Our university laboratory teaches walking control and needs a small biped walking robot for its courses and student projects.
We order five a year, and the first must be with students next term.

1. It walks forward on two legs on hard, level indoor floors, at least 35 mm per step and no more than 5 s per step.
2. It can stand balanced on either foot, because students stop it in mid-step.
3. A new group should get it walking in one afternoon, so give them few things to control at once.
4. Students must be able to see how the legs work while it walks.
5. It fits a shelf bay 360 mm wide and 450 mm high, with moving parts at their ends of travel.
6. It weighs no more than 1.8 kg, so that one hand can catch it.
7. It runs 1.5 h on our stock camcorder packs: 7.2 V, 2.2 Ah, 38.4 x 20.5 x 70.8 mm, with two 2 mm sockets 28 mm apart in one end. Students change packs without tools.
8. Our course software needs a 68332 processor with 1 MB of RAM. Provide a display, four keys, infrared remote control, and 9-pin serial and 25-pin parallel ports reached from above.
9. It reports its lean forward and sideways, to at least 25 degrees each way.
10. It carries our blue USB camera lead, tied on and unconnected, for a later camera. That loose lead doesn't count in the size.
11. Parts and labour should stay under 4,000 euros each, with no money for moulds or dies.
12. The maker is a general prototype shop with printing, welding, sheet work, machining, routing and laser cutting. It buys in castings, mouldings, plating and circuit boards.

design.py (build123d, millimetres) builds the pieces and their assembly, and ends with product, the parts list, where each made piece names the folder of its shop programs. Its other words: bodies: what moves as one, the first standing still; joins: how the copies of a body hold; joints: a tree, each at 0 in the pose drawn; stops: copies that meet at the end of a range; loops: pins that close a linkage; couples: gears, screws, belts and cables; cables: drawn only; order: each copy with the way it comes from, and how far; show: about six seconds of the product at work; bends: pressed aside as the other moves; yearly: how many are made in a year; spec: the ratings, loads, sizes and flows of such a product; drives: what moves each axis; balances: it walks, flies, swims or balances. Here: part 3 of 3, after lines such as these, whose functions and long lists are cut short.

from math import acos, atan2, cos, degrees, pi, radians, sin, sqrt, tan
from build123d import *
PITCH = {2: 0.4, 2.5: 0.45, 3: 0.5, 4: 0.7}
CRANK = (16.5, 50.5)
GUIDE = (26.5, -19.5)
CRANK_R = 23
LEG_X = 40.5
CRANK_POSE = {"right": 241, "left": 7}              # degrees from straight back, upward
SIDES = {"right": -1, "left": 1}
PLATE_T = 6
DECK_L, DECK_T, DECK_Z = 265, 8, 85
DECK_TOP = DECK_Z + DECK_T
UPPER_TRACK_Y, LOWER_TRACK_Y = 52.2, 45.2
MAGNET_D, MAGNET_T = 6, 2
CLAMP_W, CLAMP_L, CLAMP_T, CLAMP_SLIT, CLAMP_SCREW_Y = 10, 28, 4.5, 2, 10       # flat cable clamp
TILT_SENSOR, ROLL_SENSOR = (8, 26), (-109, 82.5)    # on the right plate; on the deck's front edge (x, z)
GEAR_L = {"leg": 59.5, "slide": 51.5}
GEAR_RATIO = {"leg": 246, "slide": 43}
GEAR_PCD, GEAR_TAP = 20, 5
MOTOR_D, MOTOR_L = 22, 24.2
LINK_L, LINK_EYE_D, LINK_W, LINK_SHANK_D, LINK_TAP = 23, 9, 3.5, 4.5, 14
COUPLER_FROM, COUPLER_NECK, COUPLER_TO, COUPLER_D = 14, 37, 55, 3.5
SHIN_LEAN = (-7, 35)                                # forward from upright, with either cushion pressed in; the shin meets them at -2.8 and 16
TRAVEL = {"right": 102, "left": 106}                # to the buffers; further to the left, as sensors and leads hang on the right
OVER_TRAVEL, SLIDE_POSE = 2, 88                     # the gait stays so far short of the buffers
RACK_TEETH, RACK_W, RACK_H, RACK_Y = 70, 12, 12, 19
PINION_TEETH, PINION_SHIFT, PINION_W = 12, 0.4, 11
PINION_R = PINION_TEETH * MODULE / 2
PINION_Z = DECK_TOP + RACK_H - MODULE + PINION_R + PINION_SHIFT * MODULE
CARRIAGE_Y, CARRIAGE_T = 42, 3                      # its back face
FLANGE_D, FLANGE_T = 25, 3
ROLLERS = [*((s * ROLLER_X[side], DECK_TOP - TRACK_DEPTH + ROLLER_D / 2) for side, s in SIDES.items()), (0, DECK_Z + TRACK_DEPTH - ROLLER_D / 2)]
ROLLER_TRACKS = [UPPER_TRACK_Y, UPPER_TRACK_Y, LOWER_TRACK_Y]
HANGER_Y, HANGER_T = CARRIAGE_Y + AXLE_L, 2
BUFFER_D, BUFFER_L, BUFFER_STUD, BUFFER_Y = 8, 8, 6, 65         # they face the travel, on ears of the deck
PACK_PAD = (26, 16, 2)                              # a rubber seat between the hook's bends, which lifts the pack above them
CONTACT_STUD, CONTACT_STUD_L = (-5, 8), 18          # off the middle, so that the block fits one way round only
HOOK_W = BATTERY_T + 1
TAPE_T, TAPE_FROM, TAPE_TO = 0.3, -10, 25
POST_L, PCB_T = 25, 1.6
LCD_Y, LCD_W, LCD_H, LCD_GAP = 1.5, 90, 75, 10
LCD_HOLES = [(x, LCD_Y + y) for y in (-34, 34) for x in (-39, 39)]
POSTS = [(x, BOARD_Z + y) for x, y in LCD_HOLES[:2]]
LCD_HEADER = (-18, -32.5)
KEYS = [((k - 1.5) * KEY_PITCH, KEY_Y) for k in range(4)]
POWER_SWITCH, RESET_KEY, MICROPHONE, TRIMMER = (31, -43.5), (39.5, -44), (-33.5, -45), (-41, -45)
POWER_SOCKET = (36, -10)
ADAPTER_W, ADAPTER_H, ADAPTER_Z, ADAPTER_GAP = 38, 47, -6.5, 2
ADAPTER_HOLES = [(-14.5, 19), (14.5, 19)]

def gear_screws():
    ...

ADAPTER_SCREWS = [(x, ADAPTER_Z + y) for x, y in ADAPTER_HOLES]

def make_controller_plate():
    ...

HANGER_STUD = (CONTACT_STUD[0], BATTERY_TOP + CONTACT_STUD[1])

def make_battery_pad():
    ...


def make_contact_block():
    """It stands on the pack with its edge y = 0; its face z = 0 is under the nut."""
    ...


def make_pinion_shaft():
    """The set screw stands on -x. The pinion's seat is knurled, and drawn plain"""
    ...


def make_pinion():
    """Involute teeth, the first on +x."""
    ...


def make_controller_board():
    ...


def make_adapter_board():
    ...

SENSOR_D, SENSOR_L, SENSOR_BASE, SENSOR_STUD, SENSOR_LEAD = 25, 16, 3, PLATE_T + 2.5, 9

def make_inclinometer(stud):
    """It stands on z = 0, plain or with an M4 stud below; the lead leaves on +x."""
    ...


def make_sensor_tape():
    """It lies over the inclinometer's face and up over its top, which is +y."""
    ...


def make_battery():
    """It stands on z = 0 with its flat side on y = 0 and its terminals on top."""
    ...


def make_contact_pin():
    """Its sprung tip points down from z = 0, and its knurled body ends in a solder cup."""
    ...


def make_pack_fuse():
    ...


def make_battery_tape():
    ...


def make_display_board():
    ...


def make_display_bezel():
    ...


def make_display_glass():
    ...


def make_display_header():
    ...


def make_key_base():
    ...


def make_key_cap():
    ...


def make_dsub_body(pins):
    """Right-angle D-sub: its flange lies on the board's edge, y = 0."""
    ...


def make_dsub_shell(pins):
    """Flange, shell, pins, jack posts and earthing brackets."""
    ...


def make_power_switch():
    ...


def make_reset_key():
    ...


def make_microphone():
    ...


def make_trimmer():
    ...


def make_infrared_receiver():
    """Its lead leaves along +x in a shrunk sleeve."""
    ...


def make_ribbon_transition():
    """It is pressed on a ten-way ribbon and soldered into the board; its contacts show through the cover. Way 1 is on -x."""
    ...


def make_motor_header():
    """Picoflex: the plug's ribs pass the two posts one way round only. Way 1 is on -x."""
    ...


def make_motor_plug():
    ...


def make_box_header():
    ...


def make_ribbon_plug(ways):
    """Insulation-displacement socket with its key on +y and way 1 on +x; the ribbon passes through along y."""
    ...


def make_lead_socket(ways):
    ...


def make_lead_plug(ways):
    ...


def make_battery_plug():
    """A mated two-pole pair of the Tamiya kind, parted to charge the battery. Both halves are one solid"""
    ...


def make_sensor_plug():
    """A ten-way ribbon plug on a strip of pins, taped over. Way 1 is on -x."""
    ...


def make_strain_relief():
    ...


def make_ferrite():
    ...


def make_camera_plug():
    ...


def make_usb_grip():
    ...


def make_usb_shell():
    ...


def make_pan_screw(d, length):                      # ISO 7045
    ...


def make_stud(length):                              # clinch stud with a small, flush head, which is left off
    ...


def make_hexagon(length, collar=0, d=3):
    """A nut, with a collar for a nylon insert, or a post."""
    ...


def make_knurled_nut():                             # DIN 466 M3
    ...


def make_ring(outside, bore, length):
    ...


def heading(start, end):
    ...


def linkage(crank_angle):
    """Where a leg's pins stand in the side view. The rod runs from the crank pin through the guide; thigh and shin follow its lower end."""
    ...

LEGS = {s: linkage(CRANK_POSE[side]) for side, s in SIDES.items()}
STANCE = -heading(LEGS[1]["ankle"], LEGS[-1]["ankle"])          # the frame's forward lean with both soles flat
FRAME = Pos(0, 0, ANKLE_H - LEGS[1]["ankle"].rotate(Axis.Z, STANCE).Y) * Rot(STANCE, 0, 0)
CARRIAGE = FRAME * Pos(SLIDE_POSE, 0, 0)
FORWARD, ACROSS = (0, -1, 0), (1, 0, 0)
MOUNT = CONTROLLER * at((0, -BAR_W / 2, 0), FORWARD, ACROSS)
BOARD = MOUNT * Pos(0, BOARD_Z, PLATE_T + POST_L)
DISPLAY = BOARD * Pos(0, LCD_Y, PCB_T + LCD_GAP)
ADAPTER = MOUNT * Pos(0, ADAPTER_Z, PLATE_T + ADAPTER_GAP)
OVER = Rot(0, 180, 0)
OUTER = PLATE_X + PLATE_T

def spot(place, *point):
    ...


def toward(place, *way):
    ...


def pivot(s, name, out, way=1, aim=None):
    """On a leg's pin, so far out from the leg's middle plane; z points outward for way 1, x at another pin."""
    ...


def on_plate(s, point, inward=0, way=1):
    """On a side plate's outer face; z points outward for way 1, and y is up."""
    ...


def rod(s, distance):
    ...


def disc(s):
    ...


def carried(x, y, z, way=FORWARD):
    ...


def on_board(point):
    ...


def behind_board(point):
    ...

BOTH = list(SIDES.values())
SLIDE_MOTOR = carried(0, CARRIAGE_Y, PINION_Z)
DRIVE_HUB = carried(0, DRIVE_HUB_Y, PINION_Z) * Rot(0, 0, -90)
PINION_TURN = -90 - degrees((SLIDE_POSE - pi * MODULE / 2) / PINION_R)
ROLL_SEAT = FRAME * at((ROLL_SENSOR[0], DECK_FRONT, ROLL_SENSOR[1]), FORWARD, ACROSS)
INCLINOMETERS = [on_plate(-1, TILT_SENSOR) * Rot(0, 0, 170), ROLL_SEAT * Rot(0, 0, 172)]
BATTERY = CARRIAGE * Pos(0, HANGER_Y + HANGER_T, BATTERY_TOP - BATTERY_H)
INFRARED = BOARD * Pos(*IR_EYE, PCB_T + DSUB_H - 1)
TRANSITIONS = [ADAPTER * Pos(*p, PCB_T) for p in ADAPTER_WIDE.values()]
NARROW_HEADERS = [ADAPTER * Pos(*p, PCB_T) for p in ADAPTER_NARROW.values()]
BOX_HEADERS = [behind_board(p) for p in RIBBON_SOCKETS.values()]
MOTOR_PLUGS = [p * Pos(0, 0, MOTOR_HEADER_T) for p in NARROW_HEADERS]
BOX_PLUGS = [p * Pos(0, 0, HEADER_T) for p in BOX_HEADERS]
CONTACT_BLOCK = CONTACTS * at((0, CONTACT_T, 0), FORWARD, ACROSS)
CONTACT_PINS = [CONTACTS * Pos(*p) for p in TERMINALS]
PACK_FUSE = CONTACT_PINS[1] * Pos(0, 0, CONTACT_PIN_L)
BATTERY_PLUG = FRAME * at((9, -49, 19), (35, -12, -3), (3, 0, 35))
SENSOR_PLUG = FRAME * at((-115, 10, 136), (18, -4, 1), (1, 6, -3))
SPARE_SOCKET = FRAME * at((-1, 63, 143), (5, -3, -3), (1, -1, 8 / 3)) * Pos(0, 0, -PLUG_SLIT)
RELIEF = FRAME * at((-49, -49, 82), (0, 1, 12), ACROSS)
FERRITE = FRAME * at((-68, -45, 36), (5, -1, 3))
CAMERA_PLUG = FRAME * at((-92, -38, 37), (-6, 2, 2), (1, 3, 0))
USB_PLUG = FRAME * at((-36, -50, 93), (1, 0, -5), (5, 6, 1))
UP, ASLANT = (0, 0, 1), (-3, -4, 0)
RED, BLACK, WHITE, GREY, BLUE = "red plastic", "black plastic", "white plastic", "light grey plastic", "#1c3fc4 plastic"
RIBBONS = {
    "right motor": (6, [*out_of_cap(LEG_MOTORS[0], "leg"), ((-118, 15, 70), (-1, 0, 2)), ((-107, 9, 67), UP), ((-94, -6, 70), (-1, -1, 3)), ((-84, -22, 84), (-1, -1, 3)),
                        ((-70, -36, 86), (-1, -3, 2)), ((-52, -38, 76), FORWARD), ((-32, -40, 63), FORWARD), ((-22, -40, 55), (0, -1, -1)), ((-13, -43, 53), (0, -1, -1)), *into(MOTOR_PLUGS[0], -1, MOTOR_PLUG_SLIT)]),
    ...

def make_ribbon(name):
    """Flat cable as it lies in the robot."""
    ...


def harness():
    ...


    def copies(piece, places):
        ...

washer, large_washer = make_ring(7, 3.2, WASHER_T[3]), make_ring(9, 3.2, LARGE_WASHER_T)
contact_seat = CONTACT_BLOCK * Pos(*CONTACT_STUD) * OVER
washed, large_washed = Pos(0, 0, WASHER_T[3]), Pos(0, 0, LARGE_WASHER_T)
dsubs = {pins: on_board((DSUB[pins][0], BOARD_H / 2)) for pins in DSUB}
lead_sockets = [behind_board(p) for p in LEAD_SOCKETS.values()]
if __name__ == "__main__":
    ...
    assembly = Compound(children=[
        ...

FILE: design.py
        *copies(make_pan_screw(2, 10), [SLIDE_MOTOR * Pos(*p, CARRIAGE_T + FLANGE_T) for p in gear_screws()]),  # Flange screw
        DRIVE_HUB * make_pinion_shaft(),  # Pinion shaft-1
        carried(0, RACK_Y + PINION_W / 2, PINION_Z) * Rot(0, 0, PINION_TURN) * make_pinion(),  # Pinion-1
        BATTERY * Pos(0, HOOK_W / 2, -PACK_PAD[2]) * make_battery_pad(),  # Battery pad-1
        BATTERY * make_battery(),  # Battery-1
        CARRIAGE * Pos(0, HANGER_Y + HANGER_T, TAPE_FROM) * make_battery_tape(),  # Battery tape-1
        CONTACT_BLOCK * make_contact_block(),  # Contact block-1
        *copies(make_contact_pin(), CONTACT_PINS),  # Contact pin
        carried(HANGER_STUD[0], HANGER_Y, HANGER_STUD[1]) * OVER * make_stud(CONTACT_STUD_L),  # Contact stud-1
        contact_seat * washer,  # Contact washer-1
        contact_seat * washed * make_knurled_nut(),  # Contact nut-1
        PACK_FUSE * make_pack_fuse(),  # Pack fuse-1

        MOUNT * make_controller_plate(),  # Controller plate-1
        *copies(make_hexagon(POST_L), [MOUNT * Pos(*p, PLATE_T) for p in POSTS]),  # Controller post
        *copies(make_pan_screw(3, 14), [MOUNT * Pos(*p) * OVER for p in POSTS]),  # Post screw
        BOARD * make_controller_board(),  # Controller board-1
        *copies(make_ring(6, 3.2, LCD_GAP), [on_board(p) for p in LCD_HOLES]),  # Display spacer
        *copies(make_pan_screw(3, 20), [on_board(p) * Pos(0, 0, LCD_GAP + PCB_T) for p in LCD_HOLES]),  # Display screw
        *copies(make_hexagon(2.4, 1.6), [behind_board(p) for p in LCD_HOLES[2:]]),  # Display nut
        DISPLAY * make_display_board(),  # Display board-1
        DISPLAY * Pos(0, 0, PCB_T) * make_display_glass(),  # Display glass-1
        DISPLAY * Pos(0, 0, PCB_T) * make_display_bezel(),  # Display bezel-1
        on_board(LCD_HEADER) * make_display_header(),  # Display header-1
        *copies(make_key_base(), [on_board(p) for p in KEYS]),  # Key switch
        *copies(make_key_cap(), [on_board(p) * Pos(0, 0, 6) for p in KEYS]),  # Key cap
        dsubs[9] * make_dsub_body(9),  # Serial connector-1
        dsubs[9] * make_dsub_shell(9),  # Serial shell-1
        dsubs[25] * make_dsub_body(25),  # Parallel connector-1
        dsubs[25] * make_dsub_shell(25),  # Parallel shell-1
        on_board(POWER_SWITCH) * make_power_switch(),  # Power switch-1
        on_board(RESET_KEY) * make_reset_key(),  # Reset key-1
        on_board(MICROPHONE) * make_microphone(),  # Microphone-1
        on_board(TRIMMER) * make_trimmer(),  # Volume trimmer-1
        INFRARED * make_infrared_receiver(),  # Infrared receiver-1
        *copies(make_box_header(), BOX_HEADERS),  # Box header
        *copies(make_lead_socket(3), lead_sockets),  # Lead socket
        *copies(make_lead_plug(3), [p * Pos(0, 0, 2) for p in lead_sockets]),  # Lead plug
        behind_board(POWER_SOCKET) * make_lead_socket(2),  # Power socket-1
        behind_board(POWER_SOCKET) * Pos(0, 0, 2) * make_lead_plug(2),  # Power plug-1
        ADAPTER * make_adapter_board(),  # Adapter board-1
        *copies(make_ring(6, 3.2, ADAPTER_GAP), [MOUNT * Pos(*p, PLATE_T) for p in ADAPTER_SCREWS]),  # Adapter spacer
        *copies(make_pan_screw(3, 10), [ADAPTER * Pos(*p, PCB_T) for p in ADAPTER_HOLES]),  # Adapter screw
        *copies(make_ribbon_transition(), TRANSITIONS),  # Ribbon transition
        *copies(make_motor_header(), NARROW_HEADERS),  # Narrow header
        *copies(make_ribbon_plug(10), BOX_PLUGS),  # Ribbon plug
        *copies(make_motor_plug(), MOTOR_PLUGS),  # Motor plug

        INCLINOMETERS[0] * make_inclinometer(stud=True),  # Pitch inclinometer-1
        on_plate(-1, TILT_SENSOR, PLATE_T, -1) * make_hexagon(2, d=4),  # Sensor nut-1
        INCLINOMETERS[1] * make_inclinometer(stud=False),  # Roll inclinometer-1
        ROLL_SEAT * Rot(0, 0, 18) * make_sensor_tape(),  # Sensor tape-1
        BATTERY_PLUG * make_battery_plug(),  # Battery plug-1
        SENSOR_PLUG * make_sensor_plug(),  # Sensor plug-1
        SPARE_SOCKET * make_ribbon_plug(10),  # Spare socket-1
        make_ribbon("right motor"),  # Right motor ribbon-1
        make_ribbon("left motor"),  # Left motor ribbon-1
        make_ribbon("right adapter"),  # Right adapter ribbon-1
        make_ribbon("left adapter"),  # Left adapter ribbon-1
        make_ribbon("right index"),  # Right index ribbon-1
        make_ribbon("left index"),  # Left index ribbon-1
        make_ribbon("slide"),  # Slide ribbon-1
        make_ribbon("sensor"),  # Sensor ribbon-1
        RELIEF * make_strain_relief(),  # Strain relief-1
        FERRITE * make_ferrite(),  # Ferrite-1
        CAMERA_PLUG * make_camera_plug(),  # Camera plug-1
        USB_PLUG * make_usb_grip(),  # USB plug-1
        USB_PLUG * Pos(0, 0, 32) * make_usb_shell(),  # USB shell-1
    ])


# ---------------------------------------------------------------- product
def made(material, finish, **more):
    return {"material": material, "finish": finish, **more}


def bought(name, finish=None, grams=None, **more):
    return {"bought": name, **({"finish": finish} if finish else {}), **({"grams": grams} if grams else {}), **more}


def thread(d, start, stop, male=False):
    return {"male": male, "d": d, "pitch": PITCH[d], "from": list(start), "to": list(stop)}


def names(piece, *numbers):
    return [f"{piece}-{n}" for n in numbers]


def put(pieces, way, travel=20):
    return {"put": [pieces] if isinstance(pieces, str) else pieces, "from": tuple(Vector(way)), "travel": travel}


def group(name, first, *steps):
    return {"group": name, "steps": [{"put": first}, *steps]}


def gearmotor_pieces(title, kind):
    name = f"coreless DC gearmotor 6 V 4 W, 22 x 24 motor with planetary gearbox {GEAR_RATIO[kind]}:1 and magnetic encoder"
    taps = [thread(2, (*p, 0), (*p, -GEAR_TAP)) for p in gear_screws()]
    return {f"{title} gearhead": bought(name, "stainless steel", 42 if kind == "leg" else 34, threads=taps),
            f"{title} gearhead output": bought(name, "steel", 22 if kind == "leg" else 17),
            f"{title} motor stator": bought(name, "steel", 40), f"{title} motor rotor": bought(name, "copper", 6), f"{title} encoder": bought(name, BLACK, 4)}


def gearmotor(title, n):
    return [f"{title} {part}-{n}" for part in ("gearhead", "gearhead output", "motor stator", "motor rotor", "encoder")]


STAINLESS, ALUMINIUM, SHEET, ACETAL = "stainless steel 303", "aluminium 6061-T6", "aluminium 5052-H32", "acetal (POM)"
MADE = {
    **{name: made("PC", "clear") for name in ("Side plate", "Front bar", "Deck", "Controller plate")},
    **{name: made("acrylic", "clear") for name in ("Thigh", "Shin plate", "Toe pad", "Heel pad")},
    **{name: made(ALUMINIUM, "aluminium") for name in ("Cross rod", "Crank disc", "Ankle lug")},
    **{name: made(SHEET, "aluminium") for name in ("Sole", "Lead arm", "Ribbon boom", "Carriage plate", "Battery hanger")},
    "Trim weight": made("mild steel S235", "zinc steel"),       # the carriage is the counterweight, 384 g in all
    **{name: made(STAINLESS, "stainless steel") for name in ("Hip pin", "Pivot sleeve", "Roller axle")},
    **{name: made(ACETAL, BLACK) for name in ("Rack", "Pinion", "Roller", "Motor flange", "Contact block", "Stop block")},
    "Toe cushion": made("foam", "black rubber"),
    "Heel cushion": made("rubber", "black rubber"),  # solid, 70 Shore A: it carries the robot on one foot
    "Battery pad": made("rubber", "black rubber"),
    "Rod spacer": made(ACETAL, WHITE),
    "Rod guide": made("nickel silver", "nickel"),
    "Push rod": made("spring steel", "steel"),
    "Pinion shaft": made("brass C360", "brass"),
    "Controller board": made("FR4", "#0f4a2c plastic"),
    "Adapter board": made("FR4", "#b0a43c plastic"),
    "Index board": made("FR4", "#b0a43c plastic"),
}
# The links' nylon grips the couplers' threads and locks them. Set, axle, trim, flange, home and sole screws go in with thread lock; the screws of hips, guides, shins
# and pads have a nylon patch, as thread lock would crack the clear plastics. Neither is in their standard names
ROD_END = "steel rod end, 3 mm bore, with solder socket for 2.5 mm rod"
LINK, LCD, KEY = "ball link, 3 mm bore, M2.5 thread", "graphic LCD module 128 x 64, 5 V", "key switch 12.6 mm, 50 mA"
TILT = "liquid capacitive inclinometer 5 V 1 mA, 30 degrees each way"
BOUGHT = {
    **{name: bought(size) for name, size in {
        "Frame washer": "ISO7089 M4", "Frame screw": "ISO7045 M4x16", "Deck washer": "ISO7089 M3", "Deck screw": "ISO7045 M3x16", "Rack screw": "ISO7045 M3x14",
        "Arm screw": "ISO7045 M3x8", "Motor washer": "ISO7089 M2", "Motor screw": "ISO7045 M2x10", "Index screw": "ISO7045 M2x6", "Set screw": "ISO4026 M3x4", "Crank pin": "STUD M3x14", "Crank washer": "ISO7089 M3",
        "Lock nut": "ISO10511 M3", "Pivot washer": "ISO7089 M3", "Pivot screw": "ISO4762 M3x6", "Thigh screw": "ISO7045 M3x6", "Shin screw": "ISO7045 M3x6",
        "Rod screw": "ISO7045 M3x22", "Sole screw": "ISO10642 M2x5", "Axle screw": "ISO7045 M3x8", "Flange screw": "ISO7045 M2x10",
        "Post screw": "ISO7045 M3x14", "Display screw": "ISO7045 M3x20", "Display nut": "ISO10511 M3", "Adapter screw": "ISO7045 M3x10", "Sensor nut": "ISO4035 M4",
        "Shin washer": "ISO7089 M3", "Pad screw": "ISO10642 M2x6", "Bar dowel": "ISO2338 2x12", "Mesh keeper": "ISO2338 3x20", "Contact stud": f"STUD M3x{CONTACT_STUD_L}",
        "Contact washer": "ISO7089 M3", "Contact nut": "DIN466 M3", "Stop screw": "ISO10642 M2x10", "Home screw": "ISO7045 M2x5", "Home magnet": f"MAGNET {MAGNET_D}x{MAGNET_T}",
        "Clip stud": "STUD M3x10", "Clip nut": "ISO10511 M3", "Boom screw": "ISO7045 M3x8", "Boom clamp screw": "ISO7045 M3x6", "Block clamp screw": "ISO7045 M3x12",
        "Trim screw": "ISO7045 M3x8"}.items()},
    **gearmotor_pieces("Leg", "leg"), **gearmotor_pieces("Slide", "slide"),
    **{name: bought("large washer ISO 7093, 3.2 x 9 x 0.8", "stainless steel", 0.3) for name in ("Hip washer", "Thigh washer", "Roller washer")},
    "Ball link": bought(LINK, BLACK, 0.5, material="PA6-GF30", threads=[thread(2.5, (LINK_L, 0, 0), (LINK_L - LINK_TAP, 0, 0))]),
    "Link ball": bought(LINK, "steel", 0.6),
    "Rod end": bought(ROD_END, "blackened steel", 2.6, material="steel C45"), "Rod end ball": bought(ROD_END, "steel", 0.6),
    "Stop buffer": bought("urethane rubber buffer 8 x 8, 80 Shore A, with M3 x 6 stud", "clear", 1, material="rubber", threads=[thread(3, (0, 0, 0), (0, 0, -BUFFER_STUD), True)]),
    "Rod coupler": bought("steel solder coupler, rolled thread M2.5, for 2.5 mm rod", "nickel", 1.8, material="steel C45", threads=[thread(2.5, (0, 0, 0), (0, 0, COUPLER_NECK - COUPLER_FROM), True)]),
    "Index sensor": bought("reflective optical sensor CNY70", BLACK, 0.7),
    "Sensor spacer": bought("nylon spacer for four leads, 7 x 7 x 3", BLACK, 0.2, material="PA6"),
    "Home switch": bought("latching reed switch 50 V 0.25 A, flanged, with lead", BLACK, 2),
    "Lead clip": bought("nylon P-clip 4.6 mm", BLACK, 0.4, material="PA6"),
    "Ribbon clamp": bought("nylon flat cable clamp, 10 ways, flared mouths, M3 inserts", GREY, 1.8, material="PA6",
                           threads=[thread(3, (0, s * CLAMP_SCREW_Y, 0), (0, s * CLAMP_SCREW_Y, CLAMP_T)) for s in BOTH]),
    "Pitch inclinometer": bought(f"{TILT}, with M4 stud", "#1650c0 plastic", 19, threads=[thread(4, (0, 0, 0), (0, 0, -SENSOR_STUD), True)]),
    "Roll inclinometer": bought(TILT, "#1650c0 plastic", 18),

    "Battery": bought("lithium-ion camcorder battery NP-F550 7.2 V 2.2 Ah with protection circuit and thermistor", BLACK, 100),
    "Contact pin": bought("sprung contact pin 2 mm, 10 A, knurled, with solder cup", "brass", 0.6, material="brass C360"),
    "Pack fuse": bought("resettable fuse 16 V 3 A, sleeved", BLACK, 0.4),
    "Battery tape": bought("PVC insulating tape, wound", BLACK, 1.5, material="PVC", flexible=True),
    "Sensor tape": bought("PVC insulating tape, strip", BLACK, 0.2, material="PVC", flexible=True),
    "Controller post": bought("aluminium hexagon post M3 x 25, tapped through", "aluminium", 1.4, material=ALUMINIUM, threads=[thread(3, (0, 0, 0), (0, 0, POST_L))]),
    "Display spacer": bought("nylon spacer 3.2 x 6 x 10", WHITE, 0.2, material="PA6"),
    "Adapter spacer": bought("nylon spacer 3.2 x 6 x 2", WHITE, 0.1, material="PA6"),
    "Display board": bought(LCD, "#0f4a2c plastic", 22), "Display glass": bought(LCD, "#3f8a22 plastic", 30), "Display bezel": bought(LCD, "nickel", 14),
    "Display header": bought("stacking header 2 x 10, 2.54 mm pitch", BLACK, 2),
    "Key switch": bought(KEY, BLACK, 1.2), "Key cap": bought(KEY, WHITE, 0.5),
    "Serial connector": bought("D-sub 9 plug, right angle", BLACK, 4), "Serial shell": bought("D-sub 9 plug, right angle", "nickel", 5),
    "Parallel connector": bought("D-sub 25 plug, right angle", BLACK, 8), "Parallel shell": bought("D-sub 25 plug, right angle", "nickel", 8),
    "Power switch": bought("slide switch C&K 1101M2S3CQE2, 28 V 6 A", "steel", 1.8), "Reset key": bought("tactile switch 6 x 6, 50 mA", "steel", 0.3),
    "Microphone": bought("electret microphone 6 mm", "dark grey plastic", 0.3), "Volume trimmer": bought("trimmer 4 mm, 1 kohm", "steel", 0.1),
    "Infrared receiver": bought("infrared remote receiver 38 kHz 5 V, sleeved", BLACK, 1.5),
    "Box header": bought("box header 2 x 5, 2.54 mm pitch", BLACK, 1.3), "Ribbon plug": bought("IDC ribbon plug, 10 ways", BLACK, 1.3),
    "Ribbon transition": bought("IDC board transition connector, 10 ways", BLACK, 1), "Spare socket": bought("IDC ribbon plug, 10 ways", "#d8d6c8 plastic", 1.3),
    "Narrow header": bought("Picoflex header, 6 ways, polarised, 1.2 A", "#d8d6c8 plastic", 0.4), "Motor plug": bought("Picoflex IDC plug, 6 ways, polarised, 1.2 A", "#d8d6c8 plastic", 0.5),
    **{f"{name.capitalize()} ribbon": bought(f"ribbon cable, {ways} ways, 28 AWG, 1 A", GREY, material="PVC", flexible=True) for name, (ways, _) in RIBBONS.items() if name != "slide"},
    "Slide ribbon": bought("high-flex ribbon cable, 10 ways, 28 AWG of 19 strands, 1 A", GREY, material="PVC", flexible=True),
    "Lead socket": bought("JST XH header, 3 ways", WHITE, 0.4), "Lead plug": bought("JST XH plug, 3 ways", WHITE, 0.3),
    "Power socket": bought("JST XH header, 2 ways, 3 A", WHITE, 0.3), "Power plug": bought("JST XH plug, 2 ways, 3 A", WHITE, 0.2),
    "Battery plug": bought("two-pole battery plug pair 10 A", WHITE, 5), "Sensor plug": bought("IDC ribbon plug, 10 ways, with pin strip", BLACK, 3),
    "Strain relief": bought("moulded cable strain relief", BLUE, 1.6),
    "Ferrite": bought("ferrite sleeve 12 x 6 x 12", "dark grey plastic", 5), "Camera plug": bought("JST PH plug, 4 ways", WHITE, 0.2),
    "USB plug": bought("USB type A plug", BLACK, 4), "USB shell": bought("USB type A plug", "nickel", 2),
}

FRAME_UP, FRAME_BACK, FRONT = toward(FRAME, 0, 0, 1), toward(FRAME, 0, 1, 0), toward(MOUNT, 0, 0, 1)
WALK_AXIS = (-1, 0, 0)                              # a crank that turns positive walks forward
bodies, joints, loops, couples, joins, drives, bends, order = {"frame": []}, [], [], [], [], [], [], []


def hinge(name, on, place, axis=ACROSS, moves=None, **more):
    return {"name": name, "type": "hinge", "on": on, "moves": moves or name, "at": tuple(spot(place)), "axis": tuple(Vector(axis)), **more}


def swing(s, pin, tip, root=None):
    """How far a link turns each way from the pose in one turn of the crank, against the frame or the link before it. The linkage ends this swing, not a stop."""
    def angle(leg):
        return heading(leg[pin], leg[tip]) - (heading(leg[root], leg[pin]) if root else 0)

    turns = [angle(linkage(a)) - angle(LEGS[s]) for a in range(360)]
    return [round(min(turns), 2), round(max(turns), 2)]


for n, (side, s) in enumerate(SIDES.items(), 1):
    def own(piece, *places):
        """This side's copies of a piece; right and left copies alternate."""
        return names(piece, *(n + 2 * k for k in places or (0,)))

    def one(piece, place=0):
        return own(piece, place)[0]

    plate, outward, inward = one("Side plate"), (s, 0, 0), (-s, 0, 0)
    crank, rotor_body, guide, push_rod, thigh, shin, sole = (f"{side} {part}" for part in ("crank", "rotor", "guide", "rod", "thigh", "shin", "foot"))
    along_rod = toward(rod(s, 0), 0, 0, 1)
    bodies |= {
        crank: [one(p) for p in ("Leg gearhead output", "Crank disc", "Set screw", "Crank pin", "Crank washer", "Rod end ball", "Lock nut")],
        rotor_body: own("Leg motor rotor"),
        guide: [one("Rod guide"), one("Pivot washer"), one("Pivot screw", 1)],
        push_rod: [one("Push rod"), one("Rod coupler"), one("Rod end"), one("Ball link")],
        thigh: own("Thigh"),
        shin: [*own("Shin plate", 0, 1), *own("Pivot sleeve", 0, 1), *own("Shin washer", *range(6)), *own("Shin screw", *range(4)), *own("Rod spacer", 0, 1),
               one("Rod screw"), one("Link ball"), one("Lock nut", 1)],
        sole: [*own("Sole screw", 0, 1), *own("Pad screw", 0, 1), *(one(p) for p in ("Sole", "Ankle lug", "Toe pad", "Heel pad", "Toe cushion", "Heel cushion"))],
    }
    lean = heading(LEGS[s]["ankle"], LEGS[s]["knee"]) - 90 + STANCE
    throw = (Vector(CRANK) - Vector(GUIDE)).length - (LEGS[s]["pin"] - Vector(GUIDE)).length
    joints += [
        hinge(crank, "frame", pivot(s, "crank", OUTER - LEG_X), WALK_AXIS),
        hinge(rotor_body, "frame", pivot(s, "crank", OUTER - LEG_X + GEAR_L["leg"] - MOTOR_L / 2), WALK_AXIS),
        hinge(guide, "frame", on_plate(s, GUIDE, PLATE_T / 2), range=swing(s, "guide", "heel")),
        {"name": push_rod, "type": "slide", "on": guide, "moves": push_rod, "at": tuple(spot(pivot(s, "guide", 0))), "axis": tuple(along_rod), "range": [throw - CRANK_R, throw + CRANK_R]},
        hinge(f"{side} hip", "frame", pivot(s, "hip", 0), moves=thigh, range=swing(s, "hip", "knee")),
        hinge(f"{side} knee", thigh, pivot(s, "knee", 0), moves=shin, range=swing(s, "knee", "ankle", "hip")),
        hinge(f"{side} ankle", shin, pivot(s, "ankle", 0), moves=sole, range=[round(lean - limit) for limit in SHIN_LEAN[::-1]], lifted=True,
              holds_by=[one("Toe cushion"), one("Shin plate")]),    # it is free between the cushions, and a lifted foot's weight lays this one on the shin
    ]
    loops += [{"between": [push_rod, other], "at": tuple(spot(pivot(s, pin, 0))), "axis": ACROSS} for other, pin in ((crank, "pin"), (shin, "heel"))]
    couples.append({"follows": rotor_body, "drive": crank, "ratio": GEAR_RATIO["leg"], "between": [one("Leg motor rotor"), one("Leg gearhead output")], "unit": True})
    # A motor gives 6.9 mN m an ampere and 5 mN m for good; the legs' gearheads pass 60% of it, and the slide's 70%. Peak torque takes 0.98 A.
    drives.append({"joint": crank, "by": [one("Leg motor stator"), one("Leg motor rotor")], "rated": 0.7, "peak": 1.0, "speed": 170})
    bends += [[one(cushion), shin_plate] for cushion in ("Toe cushion", "Heel cushion") for shin_plate in own("Shin plate", 0, 1)]
    joins += [[one("Crank pin"), one("Crank disc"), "press"],        # clinched
              [one("Hip pin"), plate, "press"], *([dowel, plate, "press"] for dowel in names("Bar dowel", 2 * n - 1, 2 * n)),
              *([one("Push rod"), one(other), "solder"] for other in ("Rod coupler", "Rod end")), [one("Index sensor"), one("Index board"), "solder"],
              [one("Toe pad"), one("Sole"), "glue"], *([one(f"{part} pad"), one(f"{part} cushion"), "glue"] for part in ("Toe", "Heel"))]
    order += [
        group(f"{side} index", own("Index board"), put(own("Sensor spacer"), inward), put(own("Index sensor"), inward)),
        group(crank, own("Crank disc"), put(own("Crank pin"), outward), put(own("Set screw"), toward(disc(s), -1, 0, 0), 30)),
        group(push_rod, own("Push rod"), put(own("Rod coupler"), -along_rod), put([one("Ball link"), one("Link ball")], -along_rod),
              put(own("Rod guide"), along_rod, 90), put([one("Rod end"), one("Rod end ball")], along_rod)),
        group(sole, own("Sole"), put(own("Ankle lug"), UP), put(own("Sole screw", 0, 1), (0, 0, -1)), put([one("Toe pad"), one("Heel pad")], UP),
              put(own("Pad screw", 0, 1), (0, 0, -1)), put([one("Toe cushion"), one("Heel cushion")], UP)),
        # Each sleeve is held by its free journal in a collet while its outer screw goes in; that screw then holds it against the inner one.
        group(shin, own("Shin plate"), put(own("Pivot sleeve", 0, 1), inward), put(own("Shin washer", 0, 2), outward), put(own("Shin screw", 0, 2), outward)),
        group(f"{side} side", [plate], put(names("Bar dowel", 2 * n - 1, 2 * n), inward), put(own("Hip pin"), inward), put(own("Hip washer"), outward), put(own("Pivot screw"), outward),
              put(gearmotor("Leg", n), outward), *(put(names(p, 3 * n - 2, 3 * n - 1, 3 * n), inward) for p in ("Motor washer", "Motor screw")),
              *([put("Pitch inclinometer-1", outward), put("Sensor nut-1", inward)] if side == "right" else []),
              put(f"@{side} index", outward), put(names("Index screw", 2 * n - 1, 2 * n), outward), put(f"@{crank}", inward), put(own("Crank washer"), inward),
              put(own("Thigh"), inward), put(own("Thigh washer"), inward), put(own("Thigh screw"), inward),
              put(f"@{push_rod}", inward), put(own("Pivot washer"), outward), put(one("Pivot screw", 1), outward), put(own("Lock nut"), inward),
              put(f"@{shin}", outward), put(f"@{sole}", inward, 45), put(own("Rod spacer"), FRAME_BACK), put(one("Shin washer", 4), outward), put(own("Rod screw"), outward, 30),
              put(one("Rod spacer", 1), inward), put(one("Shin plate", 1), inward), put(own("Shin washer", 1, 3, 5), inward), put(own("Shin screw", 1, 3), inward), put(one("Lock nut", 1), inward)),
    ]

bodies |= {
    "carriage": [*(f"{p}-1" for p in ("Carriage plate", "Trim weight", "Battery hanger", "Roller washer", "Slide gearhead", "Slide motor stator", "Slide encoder", "Motor flange", "Battery", "Battery tape")),
                 *names("Roller axle", 1, 2, 3), *names("Axle screw", *range(1, 7)), *names("Flange screw", 1, 2, 3),
                 *(f"{p}-1" for p in ("Mesh keeper", "Battery pad", "Contact block", "Contact stud", "Contact washer", "Contact nut", "Pack fuse", "Stop block", "Home magnet")),
                 *(copy for p in ("Contact pin", "Stop screw", "Block clamp screw", "Trim screw") for copy in names(p, 1, 2)), "Ribbon clamp-2", "Lead clip-2", "Clip stud-2", "Clip nut-2"],
    "pinion": ["Slide gearhead output-1", "Pinion shaft-1", "Pinion-1", "Set screw-3"],
    "slide rotor": ["Slide motor rotor-1"],
    **{f"roller {n}": [f"Roller-{n}"] for n in (1, 2, 3)},
}
SLIDE_RANGE = [s * TRAVEL[side] - SLIDE_POSE for side, s in SIDES.items()]
joints += [
    {"name": "weight", "type": "slide", "on": "frame", "moves": "carriage", "at": tuple(spot(CARRIAGE, 0, UPPER_TRACK_Y, DECK_TOP)), "axis": ACROSS, "range": SLIDE_RANGE},
    hinge("pinion", "carriage", SLIDE_MOTOR, FRAME_BACK),
    hinge("slide rotor", "carriage", SLIDE_MOTOR * Pos(0, 0, MOTOR_L / 2 - GEAR_L["slide"]), FRAME_BACK),
    *(hinge(f"roller {n}", "carriage", carried(x, y, z), FRAME_BACK) for n, ((x, z), y) in enumerate(zip(ROLLERS, ROLLER_TRACKS), 1)),
]
couples += [
    {"follows": "pinion", "drive": "weight", "ratio": degrees(1 / PINION_R), "between": ["Pinion-1", "Rack-1"]},
    {"follows": "slide rotor", "drive": "pinion", "ratio": GEAR_RATIO["slide"], "between": ["Slide motor rotor-1", "Slide gearhead output-1"], "unit": True},
    *({"follows": f"roller {n}", "drive": "weight", "between": [f"Roller-{n}", "Deck-1"], "friction": True} for n in (1, 2, 3)),
]
drives.append({"joint": "weight", "by": ["Slide motor stator-1", "Slide motor rotor-1"], "rated": 20, "peak": 33, "speed": 110})

ON_FRONT = ["Display header-1", "Power switch-1", "Reset key-1", "Microphone-1", "Volume trimmer-1"]
ON_BACK = [*names("Box header", 1, 2, 3, 4), *names("Lead socket", 1, 2, 3, 4), "Power socket-1"]
ON_ADAPTER = [*names("Ribbon transition", 1, 2), *names("Narrow header", 1, 2)]
BACK_PLUGS = [*names("Ribbon plug", 1, 2, 3, 4), *names("Lead plug", 1, 2, 3, 4), "Power plug-1"]
ADAPTER_PLUGS = names("Motor plug", 1, 2)
RIBBON_ENDS = {"Right motor ribbon-1": ["Leg encoder-1", "Motor plug-1"], "Left motor ribbon-1": ["Leg encoder-2", "Motor plug-2"],
               "Right adapter ribbon-1": ["Ribbon plug-1", "Ribbon transition-1"], "Left adapter ribbon-1": ["Ribbon plug-2", "Ribbon transition-2"],
               "Right index ribbon-1": ["Lead plug-1"], "Left index ribbon-1": ["Lead plug-2"], "Slide ribbon-1": ["Ribbon plug-3", "Spare socket-1"], "Sensor ribbon-1": ["Ribbon plug-4", "Sensor plug-1"]}
joins += [
    *([part, "Controller board-1", "solder"] for part in (*ON_FRONT, *ON_BACK, *names("Key switch", 1, 2, 3, 4), "Serial connector-1", "Parallel connector-1")),
    *([part, "Adapter board-1", "solder"] for part in ON_ADAPTER), ["Display board-1", "Display header-1", "solder"],
    *([plug, socket, "press"] for plug, socket in zip(BACK_PLUGS + ADAPTER_PLUGS, ON_BACK + ON_ADAPTER[2:])),    # plugged in, and pulled by hand
    *([ribbon, plug, "crimp"] for ribbon, plugs in RIBBON_ENDS.items() for plug in plugs),    # a motor comes with its ribbon fast in the encoder
    ["Right index ribbon-1", "Index board-1", "solder"], ["Left index ribbon-1", "Index board-2", "solder"],
    ["Pinion-1", "Pinion shaft-1", "press"], ["Infrared receiver-1", "Parallel connector-1", "glue"],
    ["Mesh keeper-1", "Carriage plate-1", "press"], *([pin, "Contact block-1", "press"] for pin in names("Contact pin", 1, 2)), ["Pack fuse-1", "Contact pin-2", "solder"],
    ["Contact stud-1", "Battery hanger-1", "press"], ["Clip stud-1", "Lead arm-1", "press"], ["Clip stud-2", "Battery hanger-1", "press"],    # clinched
    ["Home magnet-1", "Battery hanger-1", "glue"], ["Battery pad-1", "Battery hanger-1", "glue"], ["Slide ribbon-1", "Ribbon clamp-1", "clamp"],
    ["Roll inclinometer-1", "Deck-1", "glue"], ["Sensor tape-1", "Roll inclinometer-1", "glue"],
    ["Battery tape-1", "Battery-1", "glue"], ["Battery tape-1", "Battery hanger-1", "glue"],    # the tapes' own adhesive
]
RIGHT, LEFT = (-1, 0, 0), (1, 0, 0)
order += [
    {"put": ["@right side"]},
    put(["Cross rod-1", "Front bar-1"], LEFT), put(names("Frame washer", 1, 2), RIGHT), put(names("Frame screw", 1, 2), RIGHT),
    put("@left side", LEFT, 40), put(names("Frame washer", 3, 4), LEFT), put(names("Frame screw", 3, 4), LEFT),
    # The carriage is set on the deck from behind, and the lower roller and the rack then keep it there.
    group("pinion", ["Pinion shaft-1"], put("Pinion-1", -FRAME_BACK)),
    group("contacts", ["Contact block-1"], put(names("Contact pin", 1, 2), FRAME_UP), put("Pack fuse-1", FRAME_UP)),
    group("hanger", ["Battery hanger-1"], put("Clip stud-2", FRAME_BACK, 12), put(["Contact stud-1", "Home magnet-1", "Lead clip-2"], -FRAME_BACK), put("Clip nut-2", -FRAME_BACK), put("Battery pad-1", FRAME_UP),
          put("Stop block-1", FRAME_BACK), put(names("Stop screw", 1, 2), -FRAME_BACK), put("Ribbon clamp-2", FRAME_UP), put(names("Block clamp screw", 1, 2), -FRAME_UP)),
    group("lower roller", ["Roller axle-3"], put("Roller-3", -FRAME_BACK), put("Roller washer-1", -FRAME_BACK), put("Axle screw-6", -FRAME_BACK)),
    group("carriage", ["Carriage plate-1"], put("Mesh keeper-1", -FRAME_BACK), put("Trim weight-1", FRAME_BACK), put(names("Trim screw", 1, 2), -FRAME_BACK),
          put(gearmotor("Slide", 1), FRAME_BACK), put("Motor flange-1", -FRAME_BACK, 25), put(names("Flange screw", 1, 2, 3), -FRAME_BACK),
          put(names("Roller axle", 1, 2), FRAME_BACK), put(names("Axle screw", 4, 5), -FRAME_BACK), put(names("Roller", 1, 2), FRAME_BACK),
          put("@hanger", FRAME_BACK, 60), put(names("Axle screw", 1, 2), FRAME_BACK), put("@pinion", -FRAME_BACK, 30), put("Set screw-3", FRAME_UP)),
    group("lead arm", ["Lead arm-1"], put("Clip stud-1", FRAME_UP), put("Lead clip-1", -FRAME_UP), put("Clip nut-1", -FRAME_UP), put("Home switch-1", FRAME_UP), put(names("Home screw", 1, 2), FRAME_UP)),
    group("boom", ["Ribbon boom-1"], put("Ribbon clamp-1", FRAME_UP), put(names("Boom clamp screw", 1, 2), -FRAME_UP)),
    group("deck", ["Deck-1"], put("Stop buffer-1", LEFT), put("Stop buffer-2", RIGHT), {"put": ["@carriage"], "path": [tuple(FRAME_UP * 3), tuple(FRAME_BACK * 70)]},
          {"put": ["@lower roller"], "path": [tuple(FRAME_UP * -3), tuple(FRAME_BACK * -60)]}, put("Axle screw-3", FRAME_BACK),
          put("Rack-1", -FRAME_BACK, 25), put(names("Rack screw", 1, 2, 3), -FRAME_UP), put("@lead arm", -FRAME_UP), put(names("Arm screw", 1, 2), -FRAME_UP),
          put("@boom", -FRAME_BACK, 100), put(names("Boom screw", 1, 2), -FRAME_BACK),
          # To change the pack, its tape is unwound, the knurled nut is slackened and the contact block is lifted off its stud.
          put("Battery-1", LEFT, 45), {"put": ["@contacts"], "path": [tuple(FRAME_UP * 11), tuple(FRAME_BACK * 30)]}, put("Contact washer-1", FRAME_BACK), put("Contact nut-1", FRAME_BACK),
          {"put": ["Battery tape-1"], "in_place": "wound"}),
    put("@deck", FRAME_UP, 150), *(put(names(p, 1, 2, 3, 4), FRAME_UP) for p in ("Deck washer", "Deck screw")),
    group("adapter", ["Adapter board-1"], put(ON_ADAPTER, FRONT), put(ADAPTER_PLUGS, FRONT)),
    group("mount", ["Controller plate-1"], put(names("Controller post", 1, 2), FRONT), put(names("Post screw", 1, 2), -FRONT),
          put(names("Adapter spacer", 1, 2), FRONT), put("@adapter", FRONT), put(names("Adapter screw", 1, 2), FRONT)),
    put("@mount", FRONT), put(names("Frame washer", 5, 6), FRONT), put(names("Frame screw", 5, 6), FRONT),
    group("controller", ["Controller board-1"], put(ON_FRONT, FRONT), put(ON_BACK, -FRONT), *(put([f"Key switch-{n}", f"Key cap-{n}"], FRONT) for n in (1, 2, 3, 4)),
          *(put([f"{port} connector-1", f"{port} shell-1"], FRONT) for port in ("Serial", "Parallel")), put("Infrared receiver-1", FRONT), put(BACK_PLUGS, -FRONT),
          put(names("Display spacer", 1, 2, 3, 4), FRONT), put(["Display board-1", "Display glass-1", "Display bezel-1"], FRONT),
          put(names("Display screw", 3, 4), FRONT, 25), put(names("Display nut", 1, 2), -FRONT)),
    put("@controller", FRONT), put(names("Display screw", 1, 2), FRONT, 25),
    put("Roll inclinometer-1", -FRAME_BACK), put("Sensor tape-1", -FRAME_BACK),
    # The leads are made up with their plugs and fittings on the bench, and then laid in, plugged and tied
    put(["Sensor plug-1", "Spare socket-1"], FRAME_UP), *({"put": [ribbon], "in_place": "threaded"} for ribbon in RIBBON_ENDS),
    put(["Battery plug-1", "Ferrite-1", "Camera plug-1"], -FRAME_BACK), put("Strain relief-1", RIGHT), put(["USB plug-1", "USB shell-1"], -FRAME_UP),
]

# The gait: the standing shin rests on its heel cushion, with the centre of mass 25 to 45 mm behind the ankle and 7 mm or more inside the sole, while the other crank goes round.
# As that foot comes down the standing crank pushes on, and both cranks turn together while the weight crosses. A step is 43 mm.
LANDING, STANDING, PUSHED, LEAVING = 307, 288, 275, 262     # a leg's crank angles in turn, from where its foot touches down
BEHIND, AHEAD = 200, 10                             # the swinging crank's angles between which the standing one waits
OVER_RIGHT, OVER_LEFT = (s * (TRAVEL[side] - OVER_TRAVEL) for side, s in SIDES.items())


def stride(right, left, weight, seconds, lifted=None):
    """Crank angles, less 360 for each turn done, and the carriage's place. A lifted foot hangs with its toe cushion on the shin, and its turned-up heel skims the floor
    at both ends of the swing."""
    move = {"weight": weight - SLIDE_POSE}
    for (side, s), angle, first_turn in zip(SIDES.items(), (right, left), (0, 360)):
        before, after = (heading(leg["knee"], leg["ankle"]) for leg in (LEGS[s], linkage(angle)))
        move |= {f"{side} crank": CRANK_POSE[side] + first_turn - angle, f"{side} ankle": 0 if side == lifted else round(before - after, 1)}
    return {"move": move, "seconds": seconds, "steady": True}


product = {
    "name": "Small biped walking robot",
    "yearly": 5,
    "pieces": {**{name: {"folder": name.lower().replace(" ", "_"), **piece} for name, piece in MADE.items()}, **BOUGHT},
    "bodies": bodies,
    "joins": joins,
    "joints": joints,
    "loops": loops,
    "couples": couples,
    "bends": bends,
    "stops": [{"joint": "weight", "at": stop, "between": ["Stop block-1", f"Stop buffer-{n}"]} for n, stop in enumerate(SLIDE_RANGE, 1)],
    "drives": drives,
    "balances": True,
    # Rails: the battery gives 7.2 V, 3 A at most, by its sprung pins and its own fuse, over the red and black pair and the white plug to the controller's polarity guard,
    #   fuse and switch. Behind the switch it feeds three H-bridges, each held to a mean of 1.07 A by its chopper and a 220 uH choke, and the low-dropout regulator of the 5 V rail, 0.3 A.
    # Right and left leg motor, with their encoders: bridges 1 and 2 and timer inputs, by ways 1 to 6 of a ten-way ribbon to the adapter, and the motor's six-way ribbon.
    # Slide motor and encoder: bridge 3 and timer inputs, by ways 1 to 6 of the ten-way ribbon loop.
    # Home switch: a port pin, by its own lead. The magnet sets it and resets it in passing mid-travel, with or without power, so it tells the side that the carriage is on.
    #   Nothing moves at switch-on. Once the keys have jogged both feet down, the slide creeps toward the middle, never beyond, and takes its zero where the switch turns over.
    # Index sensors and infrared receiver: 5 V and a timer input each, by their three-way leads.
    # Inclinometers: 5 V and two converter inputs, by four cores in the wrapped loom and ways 2, 5, 7 and 9 of the ten-way ribbon.
    # The power switch cuts the drives; there is no brake, fan or stop button. The blue USB lead is tied on and carries nothing.
    "cables": harness(),
    "order": order,
    "show": [
        stride(237, 328, 0, 0.9),                   # it draws the weight in, and settles back on the left heel
        stride(256, 317, 30, 0.5),
        stride(252, STANDING, OVER_LEFT, 0.9),
        stride(BEHIND, STANDING, OVER_LEFT, 0.7, "right"),      # a foot leaves slowly, while the standing leg takes up its play
        stride(AHEAD, STANDING, OVER_LEFT, 1.15, "right"),
        stride(LANDING - 360, PUSHED, OVER_LEFT, 0.5),
        stride(STANDING - 360, LEAVING, OVER_RIGHT, 1.9),
        stride(STANDING - 360, BEHIND, OVER_RIGHT, 0.8, "left"),
        stride(STANDING - 360, AHEAD, OVER_RIGHT, 1.15, "left"),
        stride(PUSHED - 360, LANDING - 360, OVER_RIGHT, 0.5),
    ],
    "spec": {"grams": 1300, "size": [DECK_L, None, 403], "volts": 7.2, "watts": 8, "run_hours": 1.5},
}
